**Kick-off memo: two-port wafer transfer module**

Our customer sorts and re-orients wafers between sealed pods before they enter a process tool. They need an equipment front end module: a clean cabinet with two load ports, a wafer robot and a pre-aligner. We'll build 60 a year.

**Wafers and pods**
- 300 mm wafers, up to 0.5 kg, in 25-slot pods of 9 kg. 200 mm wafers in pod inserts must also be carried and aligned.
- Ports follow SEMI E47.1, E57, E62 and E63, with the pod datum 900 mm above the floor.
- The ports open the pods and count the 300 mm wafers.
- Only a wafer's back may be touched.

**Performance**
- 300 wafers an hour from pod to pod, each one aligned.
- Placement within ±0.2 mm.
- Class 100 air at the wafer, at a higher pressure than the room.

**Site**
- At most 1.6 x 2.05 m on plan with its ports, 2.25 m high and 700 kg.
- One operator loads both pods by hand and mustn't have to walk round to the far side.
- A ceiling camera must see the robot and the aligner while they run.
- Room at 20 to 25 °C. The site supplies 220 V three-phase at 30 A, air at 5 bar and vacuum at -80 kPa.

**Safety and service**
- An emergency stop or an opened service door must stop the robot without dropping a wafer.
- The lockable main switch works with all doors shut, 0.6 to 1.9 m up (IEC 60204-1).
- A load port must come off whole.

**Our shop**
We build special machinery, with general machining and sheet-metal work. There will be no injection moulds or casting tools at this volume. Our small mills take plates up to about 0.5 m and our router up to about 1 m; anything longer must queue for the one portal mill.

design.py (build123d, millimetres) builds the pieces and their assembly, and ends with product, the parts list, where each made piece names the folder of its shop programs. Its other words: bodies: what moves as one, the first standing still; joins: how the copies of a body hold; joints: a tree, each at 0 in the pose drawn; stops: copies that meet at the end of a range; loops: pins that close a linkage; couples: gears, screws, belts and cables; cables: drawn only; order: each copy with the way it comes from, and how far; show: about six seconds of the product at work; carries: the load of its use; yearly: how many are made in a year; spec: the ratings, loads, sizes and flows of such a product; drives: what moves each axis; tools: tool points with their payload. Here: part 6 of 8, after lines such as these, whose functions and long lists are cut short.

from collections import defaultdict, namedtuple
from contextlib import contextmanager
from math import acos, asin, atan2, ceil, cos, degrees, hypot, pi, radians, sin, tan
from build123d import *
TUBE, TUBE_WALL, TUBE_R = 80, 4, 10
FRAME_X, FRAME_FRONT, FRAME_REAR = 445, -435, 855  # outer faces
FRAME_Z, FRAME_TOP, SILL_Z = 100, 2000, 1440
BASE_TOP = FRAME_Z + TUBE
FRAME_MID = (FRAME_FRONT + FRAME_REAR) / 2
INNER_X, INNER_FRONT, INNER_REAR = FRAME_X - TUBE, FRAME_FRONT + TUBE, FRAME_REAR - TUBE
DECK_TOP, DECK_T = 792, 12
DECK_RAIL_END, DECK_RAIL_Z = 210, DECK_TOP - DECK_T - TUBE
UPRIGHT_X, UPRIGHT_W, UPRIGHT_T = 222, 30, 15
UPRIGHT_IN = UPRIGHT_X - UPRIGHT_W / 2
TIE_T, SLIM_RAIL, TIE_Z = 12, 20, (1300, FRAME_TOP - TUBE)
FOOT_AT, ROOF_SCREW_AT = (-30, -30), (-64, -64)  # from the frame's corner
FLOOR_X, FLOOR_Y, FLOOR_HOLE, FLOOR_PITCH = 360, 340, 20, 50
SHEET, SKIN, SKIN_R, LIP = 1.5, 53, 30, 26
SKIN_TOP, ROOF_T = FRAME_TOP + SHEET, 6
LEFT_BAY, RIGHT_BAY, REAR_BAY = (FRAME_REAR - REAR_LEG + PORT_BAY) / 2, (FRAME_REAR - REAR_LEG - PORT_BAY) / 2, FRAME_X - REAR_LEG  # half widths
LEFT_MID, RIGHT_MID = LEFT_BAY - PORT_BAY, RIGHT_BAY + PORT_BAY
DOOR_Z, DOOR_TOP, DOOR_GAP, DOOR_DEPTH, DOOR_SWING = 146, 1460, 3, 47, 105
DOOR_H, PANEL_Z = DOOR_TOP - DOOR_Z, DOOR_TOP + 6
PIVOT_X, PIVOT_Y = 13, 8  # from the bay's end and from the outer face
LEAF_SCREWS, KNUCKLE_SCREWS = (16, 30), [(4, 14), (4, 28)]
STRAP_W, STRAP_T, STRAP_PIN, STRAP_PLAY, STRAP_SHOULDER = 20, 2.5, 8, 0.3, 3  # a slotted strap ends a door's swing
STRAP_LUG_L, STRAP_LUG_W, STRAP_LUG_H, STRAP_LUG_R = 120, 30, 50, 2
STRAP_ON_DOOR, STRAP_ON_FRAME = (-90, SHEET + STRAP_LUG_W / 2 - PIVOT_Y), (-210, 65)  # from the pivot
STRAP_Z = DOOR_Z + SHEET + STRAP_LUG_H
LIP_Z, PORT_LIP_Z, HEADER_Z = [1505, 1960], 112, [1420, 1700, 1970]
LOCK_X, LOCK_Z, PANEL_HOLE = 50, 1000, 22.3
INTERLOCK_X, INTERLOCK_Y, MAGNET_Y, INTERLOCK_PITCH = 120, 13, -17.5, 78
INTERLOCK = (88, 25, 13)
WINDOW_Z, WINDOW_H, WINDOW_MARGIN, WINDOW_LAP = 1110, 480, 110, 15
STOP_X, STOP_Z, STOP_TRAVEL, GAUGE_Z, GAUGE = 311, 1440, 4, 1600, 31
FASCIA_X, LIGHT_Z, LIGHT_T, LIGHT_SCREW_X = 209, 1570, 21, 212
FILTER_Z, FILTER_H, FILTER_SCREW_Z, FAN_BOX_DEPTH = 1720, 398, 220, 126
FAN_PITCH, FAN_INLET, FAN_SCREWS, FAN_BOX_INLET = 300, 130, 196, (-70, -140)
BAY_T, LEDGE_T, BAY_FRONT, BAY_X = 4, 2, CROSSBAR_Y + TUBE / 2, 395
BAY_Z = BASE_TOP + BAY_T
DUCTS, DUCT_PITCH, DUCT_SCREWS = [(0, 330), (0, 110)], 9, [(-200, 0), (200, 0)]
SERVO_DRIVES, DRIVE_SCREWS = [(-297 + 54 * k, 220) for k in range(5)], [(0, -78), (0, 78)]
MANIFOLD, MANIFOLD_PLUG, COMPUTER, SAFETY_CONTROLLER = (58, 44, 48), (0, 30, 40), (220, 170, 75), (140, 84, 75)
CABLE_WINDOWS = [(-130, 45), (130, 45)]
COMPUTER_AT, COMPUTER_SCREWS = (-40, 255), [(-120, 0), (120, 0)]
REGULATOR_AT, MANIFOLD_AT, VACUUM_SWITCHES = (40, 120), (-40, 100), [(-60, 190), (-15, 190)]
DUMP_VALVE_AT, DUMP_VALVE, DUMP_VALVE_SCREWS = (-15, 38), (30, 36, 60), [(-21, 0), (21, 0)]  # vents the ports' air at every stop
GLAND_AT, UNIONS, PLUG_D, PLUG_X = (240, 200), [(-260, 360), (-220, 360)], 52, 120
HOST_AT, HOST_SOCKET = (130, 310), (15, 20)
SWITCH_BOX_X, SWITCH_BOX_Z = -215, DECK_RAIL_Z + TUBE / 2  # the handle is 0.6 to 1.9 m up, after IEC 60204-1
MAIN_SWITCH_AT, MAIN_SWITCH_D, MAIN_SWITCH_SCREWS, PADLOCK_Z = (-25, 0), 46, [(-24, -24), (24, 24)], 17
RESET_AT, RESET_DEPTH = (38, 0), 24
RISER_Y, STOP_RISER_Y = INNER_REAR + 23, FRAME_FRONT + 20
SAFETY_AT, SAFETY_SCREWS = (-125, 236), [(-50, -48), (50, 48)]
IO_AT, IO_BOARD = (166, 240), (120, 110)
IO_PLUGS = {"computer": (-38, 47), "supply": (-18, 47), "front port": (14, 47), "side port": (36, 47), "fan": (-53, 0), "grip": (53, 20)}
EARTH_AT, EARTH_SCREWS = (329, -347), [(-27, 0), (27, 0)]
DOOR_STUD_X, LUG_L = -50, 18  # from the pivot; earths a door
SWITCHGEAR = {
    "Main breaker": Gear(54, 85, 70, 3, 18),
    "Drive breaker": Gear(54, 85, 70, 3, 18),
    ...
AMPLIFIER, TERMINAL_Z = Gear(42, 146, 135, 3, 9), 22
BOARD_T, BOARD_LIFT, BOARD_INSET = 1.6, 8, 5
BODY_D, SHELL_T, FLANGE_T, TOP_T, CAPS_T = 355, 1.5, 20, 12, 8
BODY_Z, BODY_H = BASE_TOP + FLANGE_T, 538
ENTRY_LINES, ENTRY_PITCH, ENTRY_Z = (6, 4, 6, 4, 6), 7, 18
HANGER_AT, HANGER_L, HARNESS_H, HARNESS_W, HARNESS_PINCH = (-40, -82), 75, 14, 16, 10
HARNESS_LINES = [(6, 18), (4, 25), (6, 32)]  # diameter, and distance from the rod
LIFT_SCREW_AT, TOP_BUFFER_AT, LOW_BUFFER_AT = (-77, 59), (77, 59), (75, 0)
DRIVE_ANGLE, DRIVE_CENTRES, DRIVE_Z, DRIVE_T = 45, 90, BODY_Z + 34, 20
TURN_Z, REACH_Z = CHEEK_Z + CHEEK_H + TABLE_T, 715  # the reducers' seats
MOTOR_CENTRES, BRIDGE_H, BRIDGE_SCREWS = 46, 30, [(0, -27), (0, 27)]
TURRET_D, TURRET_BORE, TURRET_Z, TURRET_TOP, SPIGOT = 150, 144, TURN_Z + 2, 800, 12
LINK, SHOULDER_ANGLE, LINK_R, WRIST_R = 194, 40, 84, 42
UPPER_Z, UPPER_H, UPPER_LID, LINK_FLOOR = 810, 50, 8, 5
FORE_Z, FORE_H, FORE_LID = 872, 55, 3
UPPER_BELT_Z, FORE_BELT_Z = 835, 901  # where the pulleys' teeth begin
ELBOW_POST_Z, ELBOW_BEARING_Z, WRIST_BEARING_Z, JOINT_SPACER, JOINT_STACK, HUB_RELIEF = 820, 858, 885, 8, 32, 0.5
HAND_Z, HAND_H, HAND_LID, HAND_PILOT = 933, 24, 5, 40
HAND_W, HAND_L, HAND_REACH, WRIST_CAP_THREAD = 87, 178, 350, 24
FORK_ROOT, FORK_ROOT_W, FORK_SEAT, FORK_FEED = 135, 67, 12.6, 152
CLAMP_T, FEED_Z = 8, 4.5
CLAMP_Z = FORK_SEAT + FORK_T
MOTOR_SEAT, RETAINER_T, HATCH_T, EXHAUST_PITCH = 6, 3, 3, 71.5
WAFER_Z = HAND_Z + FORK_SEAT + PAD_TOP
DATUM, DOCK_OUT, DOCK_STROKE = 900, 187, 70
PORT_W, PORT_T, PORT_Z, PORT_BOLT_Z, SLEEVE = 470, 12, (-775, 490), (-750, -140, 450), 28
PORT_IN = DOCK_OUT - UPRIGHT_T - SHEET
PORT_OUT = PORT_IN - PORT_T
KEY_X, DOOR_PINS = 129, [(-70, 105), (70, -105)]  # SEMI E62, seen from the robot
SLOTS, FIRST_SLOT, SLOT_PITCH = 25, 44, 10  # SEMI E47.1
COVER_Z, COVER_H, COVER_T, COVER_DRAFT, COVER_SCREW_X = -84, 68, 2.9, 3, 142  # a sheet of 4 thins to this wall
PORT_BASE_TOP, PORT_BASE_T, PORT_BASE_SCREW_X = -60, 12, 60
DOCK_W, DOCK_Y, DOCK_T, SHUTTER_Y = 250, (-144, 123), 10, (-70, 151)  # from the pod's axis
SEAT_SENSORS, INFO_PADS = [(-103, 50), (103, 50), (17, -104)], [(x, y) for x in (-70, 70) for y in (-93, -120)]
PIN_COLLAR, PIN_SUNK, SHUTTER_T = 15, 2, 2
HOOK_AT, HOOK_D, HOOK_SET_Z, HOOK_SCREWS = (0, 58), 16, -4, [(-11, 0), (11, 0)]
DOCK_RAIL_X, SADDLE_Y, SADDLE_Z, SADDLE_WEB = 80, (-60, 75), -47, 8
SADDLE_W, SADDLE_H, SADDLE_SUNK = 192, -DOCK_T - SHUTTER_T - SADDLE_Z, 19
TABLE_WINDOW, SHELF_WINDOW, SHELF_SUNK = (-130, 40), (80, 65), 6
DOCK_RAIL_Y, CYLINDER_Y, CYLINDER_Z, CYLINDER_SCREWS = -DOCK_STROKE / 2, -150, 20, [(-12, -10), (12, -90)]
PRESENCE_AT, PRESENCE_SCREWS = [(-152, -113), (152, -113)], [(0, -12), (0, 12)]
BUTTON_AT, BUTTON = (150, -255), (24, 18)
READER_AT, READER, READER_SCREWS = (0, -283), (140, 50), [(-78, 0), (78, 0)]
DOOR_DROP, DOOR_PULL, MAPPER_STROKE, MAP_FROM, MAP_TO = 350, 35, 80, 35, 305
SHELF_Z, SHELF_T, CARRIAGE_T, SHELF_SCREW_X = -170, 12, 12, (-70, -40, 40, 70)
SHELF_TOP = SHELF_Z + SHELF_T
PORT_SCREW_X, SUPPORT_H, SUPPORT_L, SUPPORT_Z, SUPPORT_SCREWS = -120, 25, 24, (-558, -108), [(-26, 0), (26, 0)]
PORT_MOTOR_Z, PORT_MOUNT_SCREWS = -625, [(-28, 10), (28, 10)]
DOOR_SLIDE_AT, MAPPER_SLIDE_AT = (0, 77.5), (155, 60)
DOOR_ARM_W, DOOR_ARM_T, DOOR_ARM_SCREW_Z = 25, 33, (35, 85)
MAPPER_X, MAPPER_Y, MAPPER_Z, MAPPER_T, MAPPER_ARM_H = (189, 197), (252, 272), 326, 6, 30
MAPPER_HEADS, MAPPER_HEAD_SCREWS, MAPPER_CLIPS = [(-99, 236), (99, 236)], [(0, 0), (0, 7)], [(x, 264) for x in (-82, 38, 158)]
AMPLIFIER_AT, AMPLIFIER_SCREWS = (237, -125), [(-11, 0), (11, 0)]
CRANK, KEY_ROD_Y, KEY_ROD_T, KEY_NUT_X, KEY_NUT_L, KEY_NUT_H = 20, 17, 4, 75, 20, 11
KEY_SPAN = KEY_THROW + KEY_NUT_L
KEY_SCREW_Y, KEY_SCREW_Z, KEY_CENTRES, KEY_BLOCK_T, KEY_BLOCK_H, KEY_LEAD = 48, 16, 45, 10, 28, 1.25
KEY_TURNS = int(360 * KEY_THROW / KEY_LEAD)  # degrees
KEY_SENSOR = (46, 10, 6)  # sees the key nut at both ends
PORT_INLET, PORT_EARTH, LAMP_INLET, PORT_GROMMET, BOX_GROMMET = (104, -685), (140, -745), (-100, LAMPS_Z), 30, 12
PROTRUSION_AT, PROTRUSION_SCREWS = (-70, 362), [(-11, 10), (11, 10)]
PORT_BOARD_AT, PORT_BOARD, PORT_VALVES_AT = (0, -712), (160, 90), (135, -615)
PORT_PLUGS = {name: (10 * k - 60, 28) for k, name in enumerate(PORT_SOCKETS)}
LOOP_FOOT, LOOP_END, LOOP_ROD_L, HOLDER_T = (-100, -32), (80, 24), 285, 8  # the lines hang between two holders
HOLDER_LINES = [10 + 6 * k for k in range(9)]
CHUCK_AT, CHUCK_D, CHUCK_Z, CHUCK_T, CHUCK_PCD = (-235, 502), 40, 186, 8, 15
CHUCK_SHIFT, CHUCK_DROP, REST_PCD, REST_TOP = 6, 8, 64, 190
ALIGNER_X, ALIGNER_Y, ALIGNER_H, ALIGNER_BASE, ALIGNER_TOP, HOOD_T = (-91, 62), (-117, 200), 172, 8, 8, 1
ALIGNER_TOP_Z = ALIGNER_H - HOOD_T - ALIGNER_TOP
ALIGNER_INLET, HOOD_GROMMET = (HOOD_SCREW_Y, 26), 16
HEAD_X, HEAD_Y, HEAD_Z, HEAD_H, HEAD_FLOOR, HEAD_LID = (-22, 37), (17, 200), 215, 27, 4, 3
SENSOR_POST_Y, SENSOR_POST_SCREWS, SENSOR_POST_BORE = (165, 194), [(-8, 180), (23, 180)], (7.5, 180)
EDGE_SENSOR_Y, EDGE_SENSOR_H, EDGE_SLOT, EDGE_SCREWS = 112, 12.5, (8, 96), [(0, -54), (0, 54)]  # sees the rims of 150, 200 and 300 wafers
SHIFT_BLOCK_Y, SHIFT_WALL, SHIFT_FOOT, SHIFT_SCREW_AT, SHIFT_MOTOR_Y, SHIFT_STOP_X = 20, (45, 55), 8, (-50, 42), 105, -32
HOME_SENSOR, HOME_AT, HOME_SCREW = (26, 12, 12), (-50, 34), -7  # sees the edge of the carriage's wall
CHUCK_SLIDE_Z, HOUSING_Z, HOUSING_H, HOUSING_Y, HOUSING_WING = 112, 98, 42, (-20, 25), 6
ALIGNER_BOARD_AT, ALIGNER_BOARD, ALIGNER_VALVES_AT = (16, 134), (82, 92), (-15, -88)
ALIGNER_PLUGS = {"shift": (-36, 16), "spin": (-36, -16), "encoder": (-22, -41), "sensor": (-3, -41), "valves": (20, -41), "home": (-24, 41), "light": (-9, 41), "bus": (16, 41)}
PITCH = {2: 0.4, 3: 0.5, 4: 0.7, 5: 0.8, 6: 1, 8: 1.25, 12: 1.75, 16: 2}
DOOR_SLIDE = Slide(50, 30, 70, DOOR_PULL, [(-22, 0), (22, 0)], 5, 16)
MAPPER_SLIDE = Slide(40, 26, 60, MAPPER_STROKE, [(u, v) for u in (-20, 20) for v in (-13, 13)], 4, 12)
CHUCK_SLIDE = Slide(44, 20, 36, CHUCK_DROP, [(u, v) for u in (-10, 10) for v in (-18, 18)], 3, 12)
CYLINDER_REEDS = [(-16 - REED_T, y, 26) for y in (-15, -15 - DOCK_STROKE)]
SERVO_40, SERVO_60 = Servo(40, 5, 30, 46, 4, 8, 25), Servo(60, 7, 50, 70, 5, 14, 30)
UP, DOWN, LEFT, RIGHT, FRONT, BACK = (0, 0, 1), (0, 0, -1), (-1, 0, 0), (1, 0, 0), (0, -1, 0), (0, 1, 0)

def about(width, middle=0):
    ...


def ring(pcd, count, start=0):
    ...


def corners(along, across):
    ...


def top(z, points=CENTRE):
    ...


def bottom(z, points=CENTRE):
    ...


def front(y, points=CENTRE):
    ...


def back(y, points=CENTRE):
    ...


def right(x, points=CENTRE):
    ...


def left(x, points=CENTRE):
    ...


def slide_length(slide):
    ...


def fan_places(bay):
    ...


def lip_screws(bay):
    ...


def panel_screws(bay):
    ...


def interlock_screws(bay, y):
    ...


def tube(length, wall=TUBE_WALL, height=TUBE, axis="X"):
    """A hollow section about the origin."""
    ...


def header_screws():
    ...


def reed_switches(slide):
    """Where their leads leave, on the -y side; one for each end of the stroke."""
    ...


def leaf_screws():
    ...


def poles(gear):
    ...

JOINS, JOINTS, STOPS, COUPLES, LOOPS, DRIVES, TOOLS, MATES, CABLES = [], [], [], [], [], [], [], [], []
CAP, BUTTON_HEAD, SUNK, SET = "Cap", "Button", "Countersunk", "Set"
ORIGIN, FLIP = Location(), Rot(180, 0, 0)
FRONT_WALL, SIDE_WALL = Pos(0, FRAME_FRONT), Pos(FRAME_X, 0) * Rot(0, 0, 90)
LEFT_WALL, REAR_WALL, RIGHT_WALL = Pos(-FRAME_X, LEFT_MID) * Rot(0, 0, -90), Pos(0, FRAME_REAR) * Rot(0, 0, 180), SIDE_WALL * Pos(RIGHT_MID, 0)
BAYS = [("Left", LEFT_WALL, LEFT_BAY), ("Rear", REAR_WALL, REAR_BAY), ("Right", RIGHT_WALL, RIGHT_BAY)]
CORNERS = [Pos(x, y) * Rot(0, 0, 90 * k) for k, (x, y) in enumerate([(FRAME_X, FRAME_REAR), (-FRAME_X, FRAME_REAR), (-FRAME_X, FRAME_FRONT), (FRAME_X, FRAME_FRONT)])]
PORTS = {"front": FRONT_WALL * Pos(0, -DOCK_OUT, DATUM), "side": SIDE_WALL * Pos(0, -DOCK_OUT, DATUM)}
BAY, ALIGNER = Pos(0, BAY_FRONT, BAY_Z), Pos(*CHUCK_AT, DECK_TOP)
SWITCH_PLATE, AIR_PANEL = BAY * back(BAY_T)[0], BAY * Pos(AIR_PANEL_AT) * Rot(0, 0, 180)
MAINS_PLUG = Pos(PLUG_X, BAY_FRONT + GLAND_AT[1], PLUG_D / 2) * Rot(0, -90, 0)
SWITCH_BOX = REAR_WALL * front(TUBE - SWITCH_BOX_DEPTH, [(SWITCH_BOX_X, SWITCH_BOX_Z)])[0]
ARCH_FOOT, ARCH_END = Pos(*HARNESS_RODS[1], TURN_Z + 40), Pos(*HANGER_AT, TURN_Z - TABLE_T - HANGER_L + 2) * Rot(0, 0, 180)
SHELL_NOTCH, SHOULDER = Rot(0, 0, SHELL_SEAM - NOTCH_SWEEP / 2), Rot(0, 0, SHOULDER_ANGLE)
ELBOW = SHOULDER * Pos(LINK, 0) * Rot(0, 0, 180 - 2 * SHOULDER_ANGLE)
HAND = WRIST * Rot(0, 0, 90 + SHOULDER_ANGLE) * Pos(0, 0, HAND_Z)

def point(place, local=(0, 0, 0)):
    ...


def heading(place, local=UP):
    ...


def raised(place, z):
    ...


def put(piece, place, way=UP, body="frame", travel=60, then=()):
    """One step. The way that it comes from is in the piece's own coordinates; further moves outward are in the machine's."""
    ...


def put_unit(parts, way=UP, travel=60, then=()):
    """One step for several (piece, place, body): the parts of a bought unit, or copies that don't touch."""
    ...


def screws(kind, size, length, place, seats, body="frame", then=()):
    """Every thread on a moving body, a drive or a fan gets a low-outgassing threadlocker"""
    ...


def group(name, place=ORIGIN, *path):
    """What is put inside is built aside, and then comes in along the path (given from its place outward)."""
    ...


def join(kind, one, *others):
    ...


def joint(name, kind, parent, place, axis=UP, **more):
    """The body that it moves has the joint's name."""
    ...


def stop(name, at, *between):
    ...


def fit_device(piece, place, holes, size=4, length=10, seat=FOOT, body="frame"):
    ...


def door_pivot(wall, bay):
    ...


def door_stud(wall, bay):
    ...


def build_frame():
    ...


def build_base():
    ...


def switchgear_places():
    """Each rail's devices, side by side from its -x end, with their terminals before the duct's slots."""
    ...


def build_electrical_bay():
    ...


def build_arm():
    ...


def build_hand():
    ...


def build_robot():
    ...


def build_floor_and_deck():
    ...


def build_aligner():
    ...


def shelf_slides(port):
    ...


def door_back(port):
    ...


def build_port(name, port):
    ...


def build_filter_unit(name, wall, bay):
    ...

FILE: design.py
def build_stop_button():
    place = FRONT_WALL * front(-SKIN, [(STOP_X, STOP_Z)])[0]
    put("Stop guard", place)
    operator, button = put_unit([("Stop operator", place), ("Stop button", place, "stop button")])
    put("Panel nut", raised(place, -SHEET) * FLIP, travel=30)
    join("clamp", put("Stop contacts", place, DOWN), operator)  # by its own latch
    joint("stop button", "slide", "frame", place, DOWN, range=[0, STOP_TRAVEL], holds_by=[operator, button])
    stop("stop button", 0, button, operator)
    stop("stop button", STOP_TRAVEL, button, operator)


def build_corners():
    mirrored = Pos(0, 0, SHEET) * Rot(0, 0, 90) * FLIP
    soles = [("Rear corner sole", ORIGIN)] * 2 + [("Front corner sole", ORIGIN), ("Front corner sole", mirrored)]
    for k, (corner, piece, (sole, turn)) in enumerate(zip(CORNERS, ("Rear corner", "Rear corner", "Left corner", "Right corner"), soles), 1):
        with group(f"corner {k}", corner, (150, 150, 0)):
            sheet = put(piece, corner)
            join("weld", put(sole, raised(corner, FRAME_Z) * turn, DOWN if turn is ORIGIN else UP), sheet)  # TIG, ground flush
            if piece == "Right corner":
                build_stop_button()
        put(f"{piece} top", corner, (1, 1, 0), travel=210)
    put("Port packing", SIDE_WALL * Pos(UPRIGHT_X, -UPRIGHT_T), FRONT)
    for wall in (FRONT_WALL, SIDE_WALL):
        screws(BUTTON_HEAD, 5, 12, wall, front(-UPRIGHT_T - SHEET, [(x, PORT_LIP_Z) for x in about(2 * UPRIGHT_X)]))
    put("Door jamb", RIGHT_WALL * Pos(-RIGHT_BAY, 0, FRAME_Z), FRONT)
    for _, wall, bay in BAYS:
        screws(BUTTON_HEAD, 5, 8, wall, front(-SHEET, lip_screws(bay)))


def build_service_door(name, wall, bay):
    body, lock, check = (f"{name.lower()} {part}" for part in ("service door", "lock", "strap"))
    place, pivot = wall * Pos(0, -SKIN, DOOR_Z), door_pivot(wall, bay)
    lug, toward = pivot * Pos(*STRAP_ON_DOOR, STRAP_Z), Vector(STRAP_ON_FRAME) - Vector(STRAP_ON_DOOR)
    strap_place = lug * Rot(0, 0, degrees(atan2(toward.Y, toward.X)))
    hinges, lock_place = [raised(pivot, DOOR_Z), raised(pivot, DOOR_TOP) * Rot(0, 180, 0)], wall * front(-SKIN, [(LOCK_X - bay, LOCK_Z)])[0]
    fit_device("Door switch", wall * bottom(SILL_Z, [(INTERLOCK_X - bay, INTERLOCK_Y)])[0], ring(INTERLOCK_PITCH, 2), length=20, seat=INTERLOCK[2])
    with group(body, wall, (0, -100, 0)):
        door = put(f"{name} door", place, UP, body)
        stiffener = put("Strap lug", raised(lug, -STRAP_LUG_H / 2), BACK, body)
        join("weld", stiffener, door)
        if name != "Rear":
            join("glue", put(f"{name} window", wall * back(SHEET - SKIN, [(0, WINDOW_Z)])[0], UP, body), door)  # acrylic foam tape
        else:
            join("weld", put("Switch tray", wall * back(SHEET - SKIN, [(SWITCH_BOX_X, SWITCH_BOX_Z)])[0], UP, body), door)  # TIG, stitched
        join("weld", put("Earth stud", door_stud(wall, bay), UP, body), stiffener)
        strap = put("Door strap", strap_place, UP, check)
        put("Strap screw", lug, UP, body, 20)
        for hinge, side in zip(hinges, (right, left)):
            put_unit([("Hinge leaf", hinge), ("Hinge knuckle", hinge, body)], DOWN)
            screws(BUTTON_HEAD, 3, 8, hinge, side((PIVOT_X - DOOR_GAP) * (1 if side is right else -1), KNUCKLE_SCREWS), body)
        put("Door magnet", wall * Pos(INTERLOCK_X - bay, MAGNET_Y, DOOR_TOP - SHEET), BACK, body)
        screws(BUTTON_HEAD, 4, 10, wall, top(DOOR_TOP, interlock_screws(bay, MAGNET_Y)), body)
        join("glue", put(f"{name} door seal", place, BACK, body), door)
    for hinge in hinges:
        screws(BUTTON_HEAD, 5, 12, hinge, leaf_screws())
    past_sill = [(0, 0, 1000), heading(wall, (0, 200, 0)), (0, 0, 900)]
    pin = put("Strap screw", pivot * Pos(*STRAP_ON_FRAME, STRAP_Z), travel=20, then=() if name == "Right" else past_sill)
    barrel, cam = put_unit([("Lock body", lock_place, body), ("Lock cam", lock_place, lock)], DOWN, 10, [heading(wall, (100, 0, 0)), heading(wall, (0, 170, 0)), (0, 0, 1100)])
    put("Panel nut", lock_place, UP, body)
    joint(body, "hinge", "frame", hinges[0], range=[0, DOOR_SWING], after={lock: 90}, holds_by="hand")
    joint(check, "hinge", body, lug)
    LOOPS.append({"between": [check, "frame"], "type": "slot", "at": point(pivot, (*STRAP_ON_FRAME, STRAP_Z + STRAP_T / 2)), "axis": UP, "along": heading(strap_place, RIGHT)})
    stop(body, DOOR_SWING, strap, pin)
    joint(lock, "hinge", body, lock_place, range=[0, 90], holds_by=[barrel, cam])
    stop(lock, 0, cam, barrel)
    stop(lock, 90, cam, barrel)


def build_skin():
    for name, wall, bay in BAYS:
        build_service_door(name, wall, bay)
        put(f"{name} panel", wall * Pos(0, -SKIN, PANEL_Z), FRONT, travel=100)
        screws(BUTTON_HEAD, 5, 8, wall, front(-SHEET, panel_screws(bay)))
    join("snap", put("Pressure controller", RIGHT_WALL * front(-SKIN, [(0, GAUGE_Z)])[0]), "Right panel-1")
    fit_device("Light bar", SIDE_WALL * back(0, [(0, LIGHT_Z)])[0], ring(2 * LIGHT_SCREW_X, 2), length=30, seat=LIGHT_T)
    for wall, cover in ((FRONT_WALL, "Front fascia"), (SIDE_WALL, "Side fascia")):
        header = wall * Pos(0, -UPRIGHT_T - SHEET, DATUM + PORT_Z[1])
        put("Port header", header, FRONT)
        put(cover, header * Pos(0, -SHEET), FRONT)
        screws(BUTTON_HEAD, 5, 12, header, front(-2 * SHEET, header_screws()))
    put("Roof", Pos(0, FRAME_MID, SKIN_TOP))
    screws(BUTTON_HEAD, 5, 12, ORIGIN, [corner * Pos(*ROOF_SCREW_AT, SKIN_TOP + ROOF_T) for corner in CORNERS])


build_frame()
build_base()
build_electrical_bay()
build_robot()
build_floor_and_deck()
build_arm()
build_hand()
build_aligner()
for bay_name, bay_wall, bay_half in BAYS[:2]:
    build_filter_unit(bay_name, bay_wall, bay_half)
build_corners()
for port_name, port_place in PORTS.items():
    build_port(port_name, port_place)
build_skin()


# ================================================================ cables and tubes
MAINS, POWER, MOTOR = (14, "black rubber"), (7, "black rubber"), (6, "orange plastic")
MAIN_EARTH, EARTH, SUPPLY_EARTH = [(d, "green plastic") for d in (4.5, 4, 3)]  # single cores of 6, 4 and 1.5 mm2
FEEDER, PHASE, CONTROL = (4.5, "black plastic"), (3, "black plastic"), (2.5, "dark blue plastic")  # single cores of 6, 1.5 and 1 mm2
BUS, LEAD, THIN_LEAD, FIBRE = (6, "grey plastic"), (4, "grey plastic"), (3, "grey plastic"), (2.2, "black plastic")
AIR_MAIN, AIR, VACUUM_MAIN, VACUUM = TUBES = (8, "blue plastic"), (4, "blue plastic"), (8, "white plastic"), (4, "white plastic")
CABLE_BEND, TUBE_BEND = 5, 10  # radius over diameter
BOARD_TOP, WINDOW_V = BOARD_LIFT + BOARD_T, CABLE_WINDOWS[0][1]
UNDER_FLOOR, BEHIND_PILLARS, PORT_LANES = DATUM + PORT_INLET[1], FLOOR_Y - 6, {"front": 200, "side": 300}
RISER_X, UNDER_SILL = INNER_X - 10, SILL_Z - 7
BAY_LANES = {1: RISER_X, -1: INNER_X + 11}  # inside the right door's strap, and outside the air panel
AIR_FACE, INTERFACE = AIR_PANEL * front(0)[0], Pos(*IO_AT, BASE_TOP + BOARD_TOP)
MAIN, DRIVE_BRANCH, SUPPLY_BRANCH, FAN_BRANCH, MAINS_FILTER, CONTACTOR_1, CONTACTOR_2, SUPPLY, LIVE_TERMINALS, SAFETY_TERMINALS, DC_TERMINALS = [
    (*point(SWITCH_PLATE.inverse() * place)[:2], SWITCHGEAR[piece]) for piece, place in switchgear_places()
]
SIDE_DRIVE, FRONT_DRIVE, LIFT_DRIVE, TURN_DRIVE, REACH_DRIVE = AMPLIFIERS = [(u, v, AMPLIFIER) for u, v in SERVO_DRIVES]
UPPER, LOWER, DUCT_V, OVER_GEAR = 1, -1, DUCTS[0][1], 492


class Run:
    """A cable or tube, led from corner to corner. Between two bodies it spans freely."""

    def __init__(self, kind, place, start, body="frame"):
        self.kind, self.place, self.stretches = kind, place, [(body, [Vector(point(place, start))])]

    def on(self, place):
        self.place = place
        return self

    def moved(self, *new):
        here = point(self.place.inverse(), self.stretches[-1][1][-1])
        return Vector(point(self.place, tuple(a if b is None else b for a, b in zip(here, new))))

    def to(self, x=None, y=None, z=None):
        path, there = self.stretches[-1][1], self.moved(x, y, z)
        if (there - path[-1]).length > 0.01:
            path.append(there)
        return self

    def over(self, body, x=None, y=None, z=None):
        self.stretches.append((body, [self.moved(x, y, z)]))
        return self

    def plug(self, board_top, at):
        """Ends in a board's upright socket."""
        self.on(board_top).to(x=at[0]).to(y=at[1]).to(z=0).end()

    def end(self, diameters=None):
        """Rounds the corners to so many diameters, as far as the legs allow."""
        (d, finish), through = self.kind, []
        diameters = diameters or (TUBE_BEND if self.kind in TUBES else CABLE_BEND)
        for body, path in self.stretches:
            for a, b in zip(path, path[1:]):
                way, bends = (b - a).normalized(), [a is not path[0], b is not path[-1]]
                bend = min(diameters * d, 0.95 * (b - a).length / max(sum(bends), 1))
                for at in (a + way * bend * bends[0], b - way * bend * bends[1]):
                    through.append([body, point(ORIGIN, at), point(ORIGIN, way)])
        CABLES.append({"d": d, "finish": finish, "through": through})


def through_window(kind, device, lane, aside=0, depth=100):
    """From a device's lower terminals, over the lower duct and under the floor."""
    u, v, gear = device
    run = Run(kind, SWITCH_PLATE, (u + aside, v - gear.height / 2, depth if device in AMPLIFIERS else TERMINAL_Z))
    if device not in AMPLIFIERS:
        run.to(y=DUCTS[1][1] + 45).to(z=depth)
    return run.to(y=WINDOW_V).to(x=-lane).to(z=-15).on(ORIGIN)


def upward(kind, terminals, aside):
    u, v, gear = terminals
    return Run(kind, SWITCH_PLATE, (u + aside, v + gear.height / 2, TERMINAL_Z)).to(y=v + 65).on(ORIGIN)


def along_the_bay(kind, terminals, side, k):
    """Through the lower duct and along the bay's floor to the rear; k is the line's place in the bundle."""
    (start,), level = ways(terminals, LOWER, k if side > 0 else 10 - k, 1), DUCTS[1][1] + 8
    run = Run(kind, SWITCH_PLATE, (*start, TERMINAL_Z))
    if side < 0:
        run.to(y=level)
    run.to(y=level - 6 * k, z=TERMINAL_Z if side > 0 else 2 * TERMINAL_Z).on(ORIGIN)
    return run.to(x=side * (BAY_LANES[side] - 6 * k)).to(y=BAY_FRONT + 85).to(z=BAY_Z + kind[0] / 2).to(y=INNER_REAR - 70)


def up_the_post(kind, terminals, side, k):
    return along_the_bay(kind, terminals, side, k).to(side * (RISER_X - 8 * k), INNER_REAR - 20).to(y=RISER_Y).to(z=UNDER_SILL)


def from_manifold(kind, k):
    run = Run(kind, AIR_FACE * Pos(MANIFOLD_AT), (-MANIFOLD[0] / 2, 5 * k - 15, 24))
    return run.to(x=-60 - 5 * k).on(ORIGIN)


def tube_under_floor(kind, k):
    """The ports' air comes from the dump valve, the vacuum from the manifold."""
    if kind == AIR:
        run = Run(kind, AIR_FACE, (DUMP_VALVE_AT[0] - DUMP_VALVE[0] / 2, WINDOW_V, 14 + 4 * k)).to(x=MANIFOLD_AT[0] - 60 - 5 * k)
    else:
        run = from_manifold(kind, k).on(SWITCH_PLATE).to(z=130)
    return run.on(SWITCH_PLATE).to(y=WINDOW_V).to(z=-15).on(ORIGIN)


def ways(device, side, first=0, count=3):
    """Some of a device's upper or lower terminals; on a terminal strip, those that face the duct's slots."""
    u, v, gear = device
    places = poles(gear) if gear.pitch >= DUCT_PITCH else [DUCT_PITCH * k for k in range(-5, 6)]
    return [(u + du, v + side * gear.height / 2) for du in places[first : first + count]]


def into_terminal(run, end):
    run.to(x=end[0]).to(z=TERMINAL_Z).to(y=end[1]).end(3)


def cores(kind, starts, ends, level, descent=None):
    """One wire a pole, along that level. A descent (u, level) leads them on between the upper rails into the duct."""
    for k, (start, end) in enumerate(zip(starts, ends)):
        run = Run(kind, SWITCH_PLATE, (*start, TERMINAL_Z)).to(y=level).to(z=TERMINAL_Z + 20 + 5 * k)
        if descent:
            run.to(x=descent[0] + DUCT_PITCH * k).to(y=descent[1])
        into_terminal(run, end)


def wire_switchgear():
    switch, underside = SWITCH_BOX * Pos(MAIN_SWITCH_AT), -MAIN_SWITCH_D / 2
    Run(MAINS, MAINS_PLUG, (0, 0, 0)).on(BAY).to(*GLAND_AT).to(z=110).on(switch).to(x=-67, z=-60).to(y=-220).to(0, -110, -20).to(y=underside).end()
    for k, end in enumerate(ways(MAIN, UPPER) + ways(LIVE_TERMINALS, UPPER, 0, 1)):
        run = Run(FEEDER if k < 3 else MAIN_EARTH, switch, (5 * k - 7.5, underside + 1, -50)).on(SWITCH_PLATE).to(y=OVER_GEAR + 8).to(z=300)
        if k < 3:
            run.to(x=end[0], z=100)
        else:
            run.to(x=-5 * DUCT_PITCH).to(z=55).to(y=DUCT_V + 6)
        into_terminal(run, end)
    cores(FEEDER, ways(MAIN, LOWER), ways(DRIVE_BRANCH, LOWER), DUCT_V + 14)
    cores(FEEDER, ways(DRIVE_BRANCH, LOWER), ways(SUPPLY_BRANCH, LOWER), DUCT_V + 8)
    cores(FEEDER, ways(DRIVE_BRANCH, LOWER, 1), ways(FAN_BRANCH, LOWER), DUCT_V + 2)
    cores(PHASE, ways(DRIVE_BRANCH, UPPER), ways(MAINS_FILTER, UPPER), OVER_GEAR + 4)
    cores(PHASE, ways(MAINS_FILTER, LOWER), ways(CONTACTOR_1, LOWER), DUCT_V + 15)
    cores(PHASE, ways(CONTACTOR_1, UPPER), ways(CONTACTOR_2, UPPER), OVER_GEAR - 15)
    feeds = [ways(CONTACTOR_2, LOWER), *(ways(amplifier, UPPER) for amplifier in reversed(AMPLIFIERS))]
    for starts, ends in zip(feeds, feeds[1:]):
        cores(PHASE, starts, ends, DUCT_V - 4)
    cores(PHASE, ways(FAN_BRANCH, UPPER), ways(LIVE_TERMINALS, UPPER, 2), OVER_GEAR, (-4 * DUCT_PITCH, DUCT_V + 4))
    cores(PHASE, ways(SUPPLY_BRANCH, UPPER), ways(SUPPLY, UPPER), OVER_GEAR + 8)
    cores(SUPPLY_EARTH, ways(SUPPLY, UPPER, 2), ways(LIVE_TERMINALS, UPPER, 1), OVER_GEAR + 13, (-DUCT_PITCH, DUCT_V + 9))
    cores(CONTROL, ways(SUPPLY, LOWER, 1), ways(DC_TERMINALS, UPPER, 3), DUCT_V)
    cores(CONTROL, ways(DC_TERMINALS, UPPER, 0, 2), ways(SAFETY_TERMINALS, UPPER, 9), DUCT_V - 10)
    cores(CONTROL, ways(DC_TERMINALS, UPPER, 8), ways(LIVE_TERMINALS, UPPER, 9), DUCT_V - 6)
    cores(CONTROL, ways(CONTACTOR_1, LOWER, 3), ways(SAFETY_TERMINALS, UPPER, 2), DUCT_V + 2)
    cores(CONTROL, ways(CONTACTOR_2, LOWER, 3), ways(SAFETY_TERMINALS, UPPER, 4), DUCT_V + 8)
    torque_off = [ways(SAFETY_TERMINALS, UPPER)[0] + (TERMINAL_Z,), *((*ways(amplifier, UPPER)[1], 110) for amplifier in reversed(AMPLIFIERS))]
    for start, (u, v, depth) in zip(torque_off, torque_off[1:]):
        Run(LEAD, SWITCH_PLATE, start).to(y=DUCT_V - 14).to(z=depth).to(x=u).to(y=v).end(3)


def wire_bay():
    reset = Run(LEAD, SWITCH_BOX, (*RESET_AT, -RESET_DEPTH)).to(z=-RESET_DEPTH - 25).on(SWITCH_PLATE).to(y=OVER_GEAR + 22)
    into_terminal(reset.to(z=310).to(x=2 * DUCT_PITCH).to(z=56).to(y=DUCT_V - 10), ways(SAFETY_TERMINALS, UPPER, 1)[0])
    through_window(BUS, SAFETY_TERMINALS, -100, depth=90).to(y=SAFETY_AT[1] + 42).end()
    through_window(BUS, DC_TERMINALS, -115).to(y=BEHIND_PILLARS, z=UNDER_FLOOR + 20).plug(INTERFACE, IO_PLUGS["supply"])
    through_window(BUS, DC_TERMINALS, 181, 20, 110).to(y=BEHIND_PILLARS + 20, z=UNDER_FLOOR + 30).plug(INTERFACE, IO_PLUGS["grip"])
    computer = BAY * Pos(COMPUTER_AT)
    upward(BUS, DC_TERMINALS, -40).on(computer).to(y=-50).to(x=-80).to(z=75).end()
    Run(BUS, BAY, (*HOST_AT, 28)).to(z=55).on(computer).to(x=COMPUTER[0] / 2).end()
    Run(BUS, computer, (100, -85, WINDOW_V)).to(y=-115).plug(INTERFACE, IO_PLUGS["computer"])
    Run(BUS, computer, (90, -50, 75)).on(SWITCH_PLATE).to(y=REACH_DRIVE[1]).to(x=REACH_DRIVE[0]).to(z=AMPLIFIER.depth).end()
    for (u0, v, _), (u1, _, _) in zip(AMPLIFIERS, AMPLIFIERS[1:]):
        Run(BUS, SWITCH_PLATE, (u0 + 6, v + 30, AMPLIFIER.depth)).to(z=AMPLIFIER.depth + 25).to(x=u1 - 6).to(z=AMPLIFIER.depth).end()
    (u, v), (width, height, _) = MANIFOLD_AT, MANIFOLD
    Run(AIR_MAIN, BAY, (*UNIONS[0], 0)).on(AIR_FACE).to(y=REGULATOR_AT[1]).to(x=REGULATOR_AT[0] + 60).to(z=24).to(x=REGULATOR_AT[0] + 21).end()
    Run(AIR_MAIN, AIR_FACE, (REGULATOR_AT[0] - 21, v + 12, 24)).to(x=u + width / 2).end()
    Run(VACUUM_MAIN, BAY, (*UNIONS[1], 0)).on(AIR_FACE).to(y=40).to(z=24).to(y=v - height / 2).end()
    (x, y), (_, valve_h, valve_depth) = DUMP_VALVE_AT, DUMP_VALVE
    Run(AIR_MAIN, AIR_FACE, (x - 5, v - height / 2, 24)).to(y=y + valve_h / 2).end()
    run = Run(LEAD, SWITCH_PLATE, (*ways(SAFETY_TERMINALS, UPPER, 7, 1)[0], TERMINAL_Z)).to(y=SAFETY_TERMINALS[1] + 50)
    run.on(AIR_FACE).to(z=valve_depth + 20).to(x=x + 10).to(y=y).to(z=valve_depth).end()
    for x, y in VACUUM_SWITCHES:
        Run(VACUUM, AIR_FACE, (x, v + height / 2, 20)).to(y=y - 15).end()
    for k, (x, y, z) in enumerate([(x, y + 15, 20) for x, y in VACUUM_SWITCHES] + [point(Pos(MANIFOLD_AT), MANIFOLD_PLUG)]):
        upward(LEAD, DC_TERMINALS, 10 * k).on(AIR_FACE).to(z=z).to(x=x).to(y=y).end()


def wire_cabinet():
    run = Run(BUS, FRONT_WALL, (STOP_X + 6, -10, STOP_Z)).on(ORIGIN).to(x=INNER_X - 25).to(INNER_X - 5, STOP_RISER_Y)
    run.to(z=UNDER_FLOOR + 15).to(y=-225).to(x=-250).to(y=SAFETY_AT[1] - 11).to(x=SAFETY_AT[0] - 70).end()
    for (name, wall, bay), side, k in zip(BAYS, (-1, 1, 1), (1, 1, 2)):
        run = up_the_post(LEAD, SAFETY_TERMINALS, side, k)
        if name != "Rear":
            run.to(y=INNER_REAR - 5)
        run.on(wall).to(y=INTERLOCK_Y).to(x=INTERLOCK_X - bay + INTERLOCK[0] / (2 if name == "Right" else -2)).end(3)
    gauge, light = (FRAME_X + SKIN / 2, RIGHT_MID + GAUGE / 2, GAUGE_Z), (FRAME_X - SLIM_RAIL / 2, LIGHT_SCREW_X + 5, LIGHT_Z)
    for k, (x, y, z) in enumerate((gauge, light), 3):
        run = up_the_post(LEAD, DC_TERMINALS, 1, k).to(y=INNER_REAR - 3 - 5 * k).to(x=FRAME_X - SLIM_RAIL - 5).to(z=z)
        run.to(y=y + 100).to(x, y + 40).to(y=y).end(3)
    for (_, wall, bay), side in zip(BAYS, (-1, 1)):
        box, post, (y, z) = wall * Pos(0, TUBE, FILTER_Z), FAN_SCREWS / 2, FAN_BOX_INLET
        fans = [x for x, _ in fan_places(bay)]
        up_the_post(POWER, LIVE_TERMINALS, side, 0).to(y=INNER_REAR - 10).on(box).to(z=z).to(y=y).to(x=fans[0] - post).to(z=-post - 6).end(3)
        for a, b in zip(fans, fans[1:]):
            Run(POWER, box, (a + post, y, -post - 6)).to(z=z).to(x=b - post).to(z=-post - 6).end()


def wire_earths():
    """To the earth bar, to both ports, and over the hinges to each door."""
    (x, y), bar_top, low = EARTH_AT, BASE_TOP + 6, UNDER_FLOOR - 9

    def from_bar(aside, lane):
        return Run(EARTH, ORIGIN, (x + aside, y, bar_top)).to(z=low).to(y=lane)

    through_window(MAIN_EARTH, LIVE_TERMINALS, 187, depth=118).to(y=275).to(x=340).to(y=-275).to(x=x - 10).to(y=y).to(z=bar_top).end()
    for port, run in zip(PORTS.values(), (from_bar(-20, -283), from_bar(-4, 0))):
        run.on(port).to(x=PORT_INLET[0]).to(y=PORT_OUT - 18).to(x=PORT_EARTH[0]).to(y=PORT_OUT - 3, z=PORT_EARTH[1] + LUG_L - 1).end(3)
    leads = (
        from_bar(-15, -275).to(x=20 - INNER_X),
        along_the_bay(EARTH, LIVE_TERMINALS, -1, 2).on(REAR_WALL).to(REAR_BAY - 38, TUBE + 15),
        along_the_bay(EARTH, LIVE_TERMINALS, 1, 5).to(z=STRAP_Z + 40),
    )
    for (name, wall, bay), run in zip(BAYS, leads):
        run.on(wall).to(bay - 38, TUBE - 20).to(z=STRAP_Z + 200).to(y=20)
        run.on(door_stud(wall, bay)).over(f"{name.lower()} service door", 0, LUG_L + 12, 60).to(z=3).to(y=LUG_L - 2).end()


def into_robot(run, k):
    return run.to(y=225).on(SHELL_NOTCH).to(BODY_D / 2 + 28, ENTRY_PITCH * (k - 2), BODY_Z + ENTRY_Z).to(x=130).on(ORIGIN)


def onto_lift(run, k):
    """Past the exhaust fan, up to the harness rod's clamp, and in an arch to the clamp under the lift table."""
    run = into_robot(run, k).to(60 - 7 * k, 60).on(ARCH_FOOT).to(y=HARNESS_LINES[k][1]).to(x=0).to(z=HARNESS_H + 6)
    return run.on(ARCH_END).over("lift", x=0, z=HARNESS_H + 6).on(ORIGIN).to(z=TURN_Z - 125)


def wire_robot():
    lift_motor = Pos(*LIFT_SCREW_AT, DRIVE_Z + MOTOR_SEAT) * Rot(0, 0, DRIVE_ANGLE) * Pos(DRIVE_CENTRES, 0)
    plug = -SERVO_40.side / 2 - 6
    into_robot(through_window(MOTOR, LIFT_DRIVE, 90), 4).on(lift_motor).to(z=150).to(0, SERVO_60.side / 2 + 3).to(z=112).end()
    into_robot(Run(LEAD, INTERFACE, (*IO_PLUGS["fan"], 0)).on(ORIGIN).to(z=UNDER_FLOOR), 3).to(25, 70).to(y=40).end()
    onto_lift(through_window(MOTOR, TURN_DRIVE, 110), 0).to(x=MOTOR_CENTRES).to(y=plug).end()
    run = onto_lift(through_window(MOTOR, REACH_DRIVE, 96), 2).to(-3, 0).to(z=TURN_Z)
    run.over("turn", z=TURN_Z + 60).to(z=TURN_Z + 110).to(MOTOR_CENTRES - 5, plug - 25).to(z=REACH_Z - 115).to(y=plug).end()
    run = onto_lift(tube_under_floor(VACUUM, 0).to(y=BEHIND_PILLARS).to(x=103), 1).to(4, 0).to(z=TURN_Z)
    run.over("turn", z=TURN_Z + 60).to(0, 0, REACH_Z - 60).to(z=REACH_Z).over("reach", z=TURRET_TOP)
    run.on(SHOULDER).to(z=UPPER_Z + UPPER_H - 4).to(x=25).to(60, -8).to(x=130, z=UPPER_Z + LINK_FLOOR + 2.2).to(155, 0).to(x=LINK).to(z=ELBOW_BEARING_Z)
    run.over("elbow", z=FORE_BELT_Z).on(ELBOW).to(z=FORE_Z + FORE_H - 2.2).to(40, 8).to(x=130, z=FORE_Z + LINK_FLOOR + 2.2).to(155, 0).to(x=LINK).to(z=WRIST_BEARING_Z)
    run.over("wrist", z=HAND_Z - 10).on(HAND).to(z=CLAMP_Z + FEED_Z).to(x=FORK_ROOT - 9).end(1.5)  # heat-formed bends


def into_aligner(run, aside, above):
    """Along the tray, up through the deck's notch and in through the grommet, so far off its centre."""
    y, z = ALIGNER_INLET
    run.to(y=CHUCK_AT[1] + y + 2 * aside).to(z=DECK_RAIL_Z + 4).on(ALIGNER).to(x=ALIGNER_X[0] - 22 - above)
    return run.to(y=y + aside, z=z + above).to(x=ALIGNER_X[0] + 15)


def wire_aligner():
    (x, y), (width, length, height) = ALIGNER_VALVES_AT, MANIFOLD
    board_top, under_motor = ALIGNER * Pos(*ALIGNER_BOARD_AT, ALIGNER_BASE + BOARD_TOP), HOUSING_Z - 23

    def lead(socket):
        return Run(LEAD, board_top, (*ALIGNER_PLUGS[socket], 0)).on(ALIGNER)

    into_aligner(upward(BUS, DC_TERMINALS, -30), 0, 2.5).to(y=166).to(z=55).plug(board_top, ALIGNER_PLUGS["bus"])
    for k, (kind, lane) in enumerate(((AIR, 2), (VACUUM, -2)), 5):
        into_aligner(from_manifold(kind, k), lane, -2).to(y=y - 3 * lane, z=ALIGNER_INLET[1] + 2 * lane).to(x=x - width / 2).end(3)
    lead("valves").to(z=35).on(ALIGNER * Pos(x, y, ALIGNER_BASE)).to(y=MANIFOLD_PLUG[1] + 20, z=MANIFOLD_PLUG[2]).to(x=0).to(y=MANIFOLD_PLUG[1]).end()
    lead("home").to(z=40).to(x=-40).to(x=-76, y=160, z=14).to(y=HOME_AT[1]).to(x=HOME_AT[0] - HOME_SENSOR[1] / 2).end()
    lead("shift").to(z=SHIFT_SCREW_AT[1]).to(x=SHIFT_SCREW_AT[0]).to(y=SHIFT_MOTOR_Y + 40).end()
    lead("sensor").to(z=80).to(x=0, z=120).to(z=ALIGNER_TOP_Z - 12).end()
    lead("light").to(z=90).to(y=SENSOR_POST_BORE[1], z=130).to(z=HEAD_Z + 12).to(y=EDGE_SENSOR_Y + 58).end()
    for socket, aside in (("spin", 0), ("encoder", 6)):
        run = lead(socket).to(z=under_motor - aside).to(x=-MOTOR_CENTRES).to(y=70).over("chuck lift", x=-70, y=30)
        run.to(y=0).to(x=aside - MOTOR_CENTRES).to(z=HOUSING_Z - 4).end()
    for u, z in zip((0, 8), about(slide_length(CHUCK_SLIDE) - 10, CHUCK_SLIDE_Z)):
        Run(AIR, ALIGNER, (u, y, ALIGNER_BASE + height)).to(z=z).to(x=50).to(y=-40).over("chuck shift", x=38, y=15).to(y=36).to(x=CHUCK_SLIDE.width / 2).end()
    Run(VACUUM, ALIGNER, (x + 22, y + length / 2, 42)).to(y=-58).over("chuck lift", 0, -20).to(y=0).to(z=HOUSING_Z - 30).end()


def into_port(run, name, k, depth):
    """Under the floor and through the port's grommet, to that depth before its plate."""
    u, v = corners(7, 7)[k]
    run.on(ORIGIN).to(y=BEHIND_PILLARS + u + 12 * (name == "side"), z=UNDER_FLOOR + v).to(x=PORT_LANES[name] + u)
    if name == "front":
        run.to(y=-275 - u)
    return run.on(PORTS[name]).to(x=PORT_INLET[0] + u).to(y=PORT_OUT - depth)


def wire_reeds(run, reeds, body):
    """One cable from each reed switch to the next; each is (place, point, the way that its lead leaves)."""
    before = None
    for place, at, way in reeds:
        ends = [point(place, Vector(at) + Vector(way) * out) for out in (10, 0)]
        if before:
            run = Run(THIN_LEAD, ORIGIN, tuple(before[1]), body).to(*before[0])
        run.on(ORIGIN).to(*ends[0]).to(*ends[1]).end(3)
        before = ends

def wire_port(name, amplifier, outlet):
    port, (valves_x, valves_z), (_, height, depth) = PORTS[name], PORT_VALVES_AT, MANIFOLD
    board_top = port * front(PORT_OUT - BOARD_TOP, [PORT_BOARD_AT])[0]
    lift, door, mapper, dock = (f"{name} {body}" for body in ("door lift", "door", "mapper", "dock"))
    pod, under_cover, under_dock = port * Pos(0, -DOCK_STROKE), COVER_Z + COVER_H - 8, -DOCK_T - SHUTTER_T - 2

    def lead(socket, kind=LEAD):
        return Run(kind, board_top, (*PORT_PLUGS[socket], 0)).on(port)

    def tube(k, kind=AIR):
        return Run(kind, port, (valves_x + 5 * k - 22.5, PORT_OUT - depth, valves_z - 12))

    def onto_table(run, k, z=PORT_BASE_TOP + 15):
        x, y = TABLE_WINDOW
        return run.to(y=y + 3 * k - 12).to(x=x + 5 * k - 20).to(z=z)

    def onto_shelf(run, k, z):
        """Up beside the shelf's way, and in a hanging loop to its window."""
        (x0, y0), (x1, y1), holder = LOOP_FOOT, LOOP_END, PORT_BASE_TOP - PORT_BASE_T - LOOP_ROD_L
        run.to(y=y0 + HOLDER_LINES[k]).to(x=x0 - 45).to(z=holder + 30).to(x=x0).to(z=holder - 20)
        return run.over(lift, x1, y1 + HOLDER_LINES[k], SHELF_Z - 20).to(z=z)

    def into_door(run, k):
        run = onto_shelf(run, k, SHELF_TOP + 20 + 5 * k).to(x=55).over(door, DOOR_ARM_W / 2 + 7, 110)
        return run.on(door_back(port)).to(z=5 * k + 2)

    into_port(through_window(MOTOR, amplifier, 150 + 8 * outlet), name, 0, 80).to(z=PORT_MOTOR_Z - 110).to(x=PORT_SCREW_X).to(y=PORT_OUT - SUPPORT_H - 26).end()
    run = Run(BUS, INTERFACE, (*IO_PLUGS[f"{name} port"], 0)).on(ORIGIN).to(z=UNDER_FLOOR + 3.5)
    into_port(run, name, 1, 50).plug(board_top, PORT_PLUGS["bus"])
    for k, kind in enumerate((AIR, VACUUM)):
        into_port(tube_under_floor(kind, outlet + k), name, 2 + k, 30).to(x=valves_x + 10 - 10 * k).to(z=valves_z - height / 2).end()
    lead("valves").to(y=PORT_OUT - MANIFOLD_PLUG[2]).to(z=valves_z + MANIFOLD_PLUG[1] + 20).to(x=valves_x).to(z=valves_z + MANIFOLD_PLUG[1]).end()
    for k, (socket, (x, z)) in enumerate((("lamps", LAMP_INLET), ("protrusion", PROTRUSION_AT))):
        run = lead(socket).to(y=PORT_OUT - 22).to(x=PORT_INLET[0] + 4 * k - 2, z=PORT_INLET[1] + 9).to(y=PORT_IN + 15 - 5 * k)
        run.to(x=-UPRIGHT_IN + 7 + 4 * k).to(z=z)
        (run.to(x=x - 15) if k else run.to(x=x).to(y=PORT_OUT)).end()
    (x0, y), (x1, _) = PRESENCE_AT
    onto_table(lead("left presence"), 3).to(y=y).to(x=x0 + 9).end()
    onto_table(lead("right presence"), 4, under_cover).to(y=CYLINDER_Y - 40).to(x=x1 - 25).to(y=y).to(x=x1 - 9).end()
    onto_table(lead("button"), 5, under_cover).to(y=CYLINDER_Y - 50).to(x=BUTTON_AT[0]).to(y=BUTTON_AT[1] + BUTTON[1] / 2).end()
    onto_table(lead("reader"), 6).to(y=READER_AT[1] + 15).to(x=-READER[0] / 2).end()
    x, y = SEAT_SENSORS[0]
    run = onto_table(lead("dock", THIN_LEAD), 0, under_cover - 6).to(y=-45).over(dock, -SADDLE_W / 2 - 2, -80).on(pod)
    run.to(y=y - 25).to(z=under_dock).to(x, y).to(z=-DOCK_T).end()
    sensors = sorted(SEAT_SENSORS + INFO_PADS)
    for a, b in zip(sensors, sensors[1:]):
        corner = (a[0], b[1]) if a[0] < 0 else (b[0], a[1])
        Run(THIN_LEAD, pod, (*a, -DOCK_T), dock).to(z=under_dock).to(*corner).to(*b).to(z=-DOCK_T).end()
    for k, side in enumerate((-1, 1)):
        onto_table(tube(k), 7 + k).to(y=CYLINDER_Y - 50 + 35 * side).to(x=-16).end()
        run = onto_table(tube(2 + k), 1 + k, SADDLE_Z + 12 + 4 * side).to(y=135).to(x=-70)
        run.on(pod).over(dock, 0, HOOK_AT[1] + 25).to(y=HOOK_AT[1] + 14.5).end()
        for j, slide, (x, y) in ((k, DOOR_SLIDE, DOOR_SLIDE_AT), (2 + k, MAPPER_SLIDE, MAPPER_SLIDE_AT)):
            run = onto_shelf(tube(4 + j), j, SHELF_TOP + 4 + 5 * (j // 2)).to(y=y + side * (slide_length(slide) / 2 - 15))
            run.to(x=x + (slide.width if x < SHELF_WINDOW[0] else -slide.width) / 2).end(CABLE_BEND)
        into_door(tube(8 + k, VACUUM), 5 + k).to(y=-40).to(x=DOOR_PINS[k][0]).to(y=DOOR_PINS[k][1]).to(z=7).end()
    tail_x, tail_y = KEY_NUT_X + KEY_SPAN / 2 - 56, KEY_SCREW_Y + KEY_CENTRES
    into_door(lead("keys"), 4).to(y=tail_y).to(x=tail_x).end()
    run = Run(THIN_LEAD, door_back(port), (KEY_NUT_X - 15, KEY_SCREW_Y + KEY_SENSOR[1] / 2, 3), door)
    run.to(y=tail_y - 24).to(x=tail_x - 20).to(y=tail_y, z=KEY_SCREW_Z - 4).to(x=tail_x).end()
    cylinder = port * Pos(0, CYLINDER_Y, PORT_BASE_TOP)
    reeds = [(cylinder, at, LEFT) for at in CYLINDER_REEDS]
    wire_reeds(onto_table(lead("cylinder", THIN_LEAD), 9, PORT_BASE_TOP + CYLINDER_REEDS[0][2]).to(x=-110, y=0).to(y=CYLINDER_Y - 15), reeds, "frame")
    reeds = [(place, at, FRONT) for slide, place in zip((DOOR_SLIDE, MAPPER_SLIDE), shelf_slides(port)) for at in reed_switches(slide)]
    wire_reeds(onto_shelf(lead("slides"), 8, SHELF_TOP + 14), reeds, lift)
    x, (y, z) = MAPPER_X[0] - 4, AMPLIFIER_AT
    onto_shelf(lead("mapper"), 7, z + 10).to(y=50).over(mapper, x, 90).to(y=y - 17).end()
    for k, (u, v) in enumerate(MAPPER_HEADS):
        run = Run(FIBRE, port, (x, y + 14 - 3 * k, z + 14), mapper).to(z=MAPPER_Z + MAPPER_T + 3.5)
        run.to(y=MAPPER_CLIPS[0][1] + 4.5 - 9 * k).to(x=u).to(y=v + 11).end()


wire_switchgear()
wire_bay()
wire_cabinet()
wire_earths()
wire_robot()
wire_aligner()
wire_port("front", FRONT_DRIVE, 1)
wire_port("side", SIDE_DRIVE, 3)

# ================================================================ the product
ALUMINIUM = "aluminium 6061-T6"
GREY, WHITE, BLUE, PALE_BLUE, ANODISED = "#bebebe paint", "#e7e7e7 paint", "#979cb0 anodised aluminium", "#a6abbe anodised aluminium", "#bebebe anodised aluminium"


def threads(is_male, seats, size, depth, pitch):
    return [{"male": is_male, "d": size, "pitch": pitch or PITCH[size], "from": point(seat), "to": point(seat, (0, 0, -depth))} for seat in seats]


def male(seats, size, depth, pitch=None):
    return threads(True, seats, size, depth, pitch)


def female(seats, size, depth, pitch=None):
    return threads(False, seats, size, depth, pitch)


def made(folder, material, finish, **more):
    return {"folder": folder, "material": material, "finish": finish, **more}


def bought(name, finish, grams, tapped=(), **more):
    return {"bought": name, "finish": finish, "grams": grams, **({"threads": tapped} if tapped else {}), **more}


def reach_to(radius):
    """The shoulder's angle at which the wafer's centre lies that far from the robot's axis."""
    return round(-SHOULDER_ANGLE - degrees(asin((radius - HAND_REACH) / (2 * LINK))), 1)


def lift_to(z):
    return round(z - WAFER_Z, 1)


def both_ports(axis, value):
    return {f"{name} {axis}": value for name in PORTS}


TOP_SLOT, MIDDLE_SLOT = (DATUM + FIRST_SLOT + SLOT_PITCH * k for k in (SLOTS - 1, SLOTS // 2))
CHUCK_TOP, PICK = DECK_TOP + CHUCK_Z + CHUCK_T, 3
ALIGNER_TURN = round(degrees(atan2(CHUCK_AT[1], CHUCK_AT[0])) + 90, 1)
SHOW = [
    (0.3, both_ports("hook", 90) | both_ports("dock", DOCK_STROKE)),
    (0.2, both_ports("key motor", KEY_TURNS)),
    (0.2, both_ports("door", DOOR_PULL)),
    (0.1, both_ports("door lift", MAP_FROM)),
    (0.2, both_ports("mapper", MAPPER_STROKE)),
    (0.5, both_ports("door lift", MAP_TO) | {"lift": lift_to(TOP_SLOT - PICK)}),
    (0.2, both_ports("mapper", 0)),
    (0.1, both_ports("door lift", DOOR_DROP)),
    (0.5, {"reach": reach_to(DOCK_OUT - FRAME_FRONT)}),
    (0.1, {"lift": lift_to(TOP_SLOT + PICK)}),
    (0.5, {"reach": 0}),
    (0.6, {"turn": ALIGNER_TURN, "lift": lift_to(CHUCK_TOP + PICK)}),
    (0.4, {"reach": reach_to(Vector(CHUCK_AT).length)}),
    (0.1, {"lift": lift_to(CHUCK_TOP - 3 * PICK)}),
    (0.4, {"chuck": 360}),
    (0.1, {"chuck lift": CHUCK_DROP}),
    (0.1, {"chuck shift": 2}),
    (0.1, {"chuck lift": 0}),
    (0.1, {"chuck shift": 0}),
    (0.1, {"lift": lift_to(CHUCK_TOP + PICK)}),
    (0.4, {"reach": 0}),
    (0.5, {"turn": 90, "lift": lift_to(MIDDLE_SLOT + PICK)}),
    (0.5, {"reach": reach_to(DOCK_OUT + FRAME_X)}),
    (0.1, {"lift": lift_to(MIDDLE_SLOT - PICK)}),
]
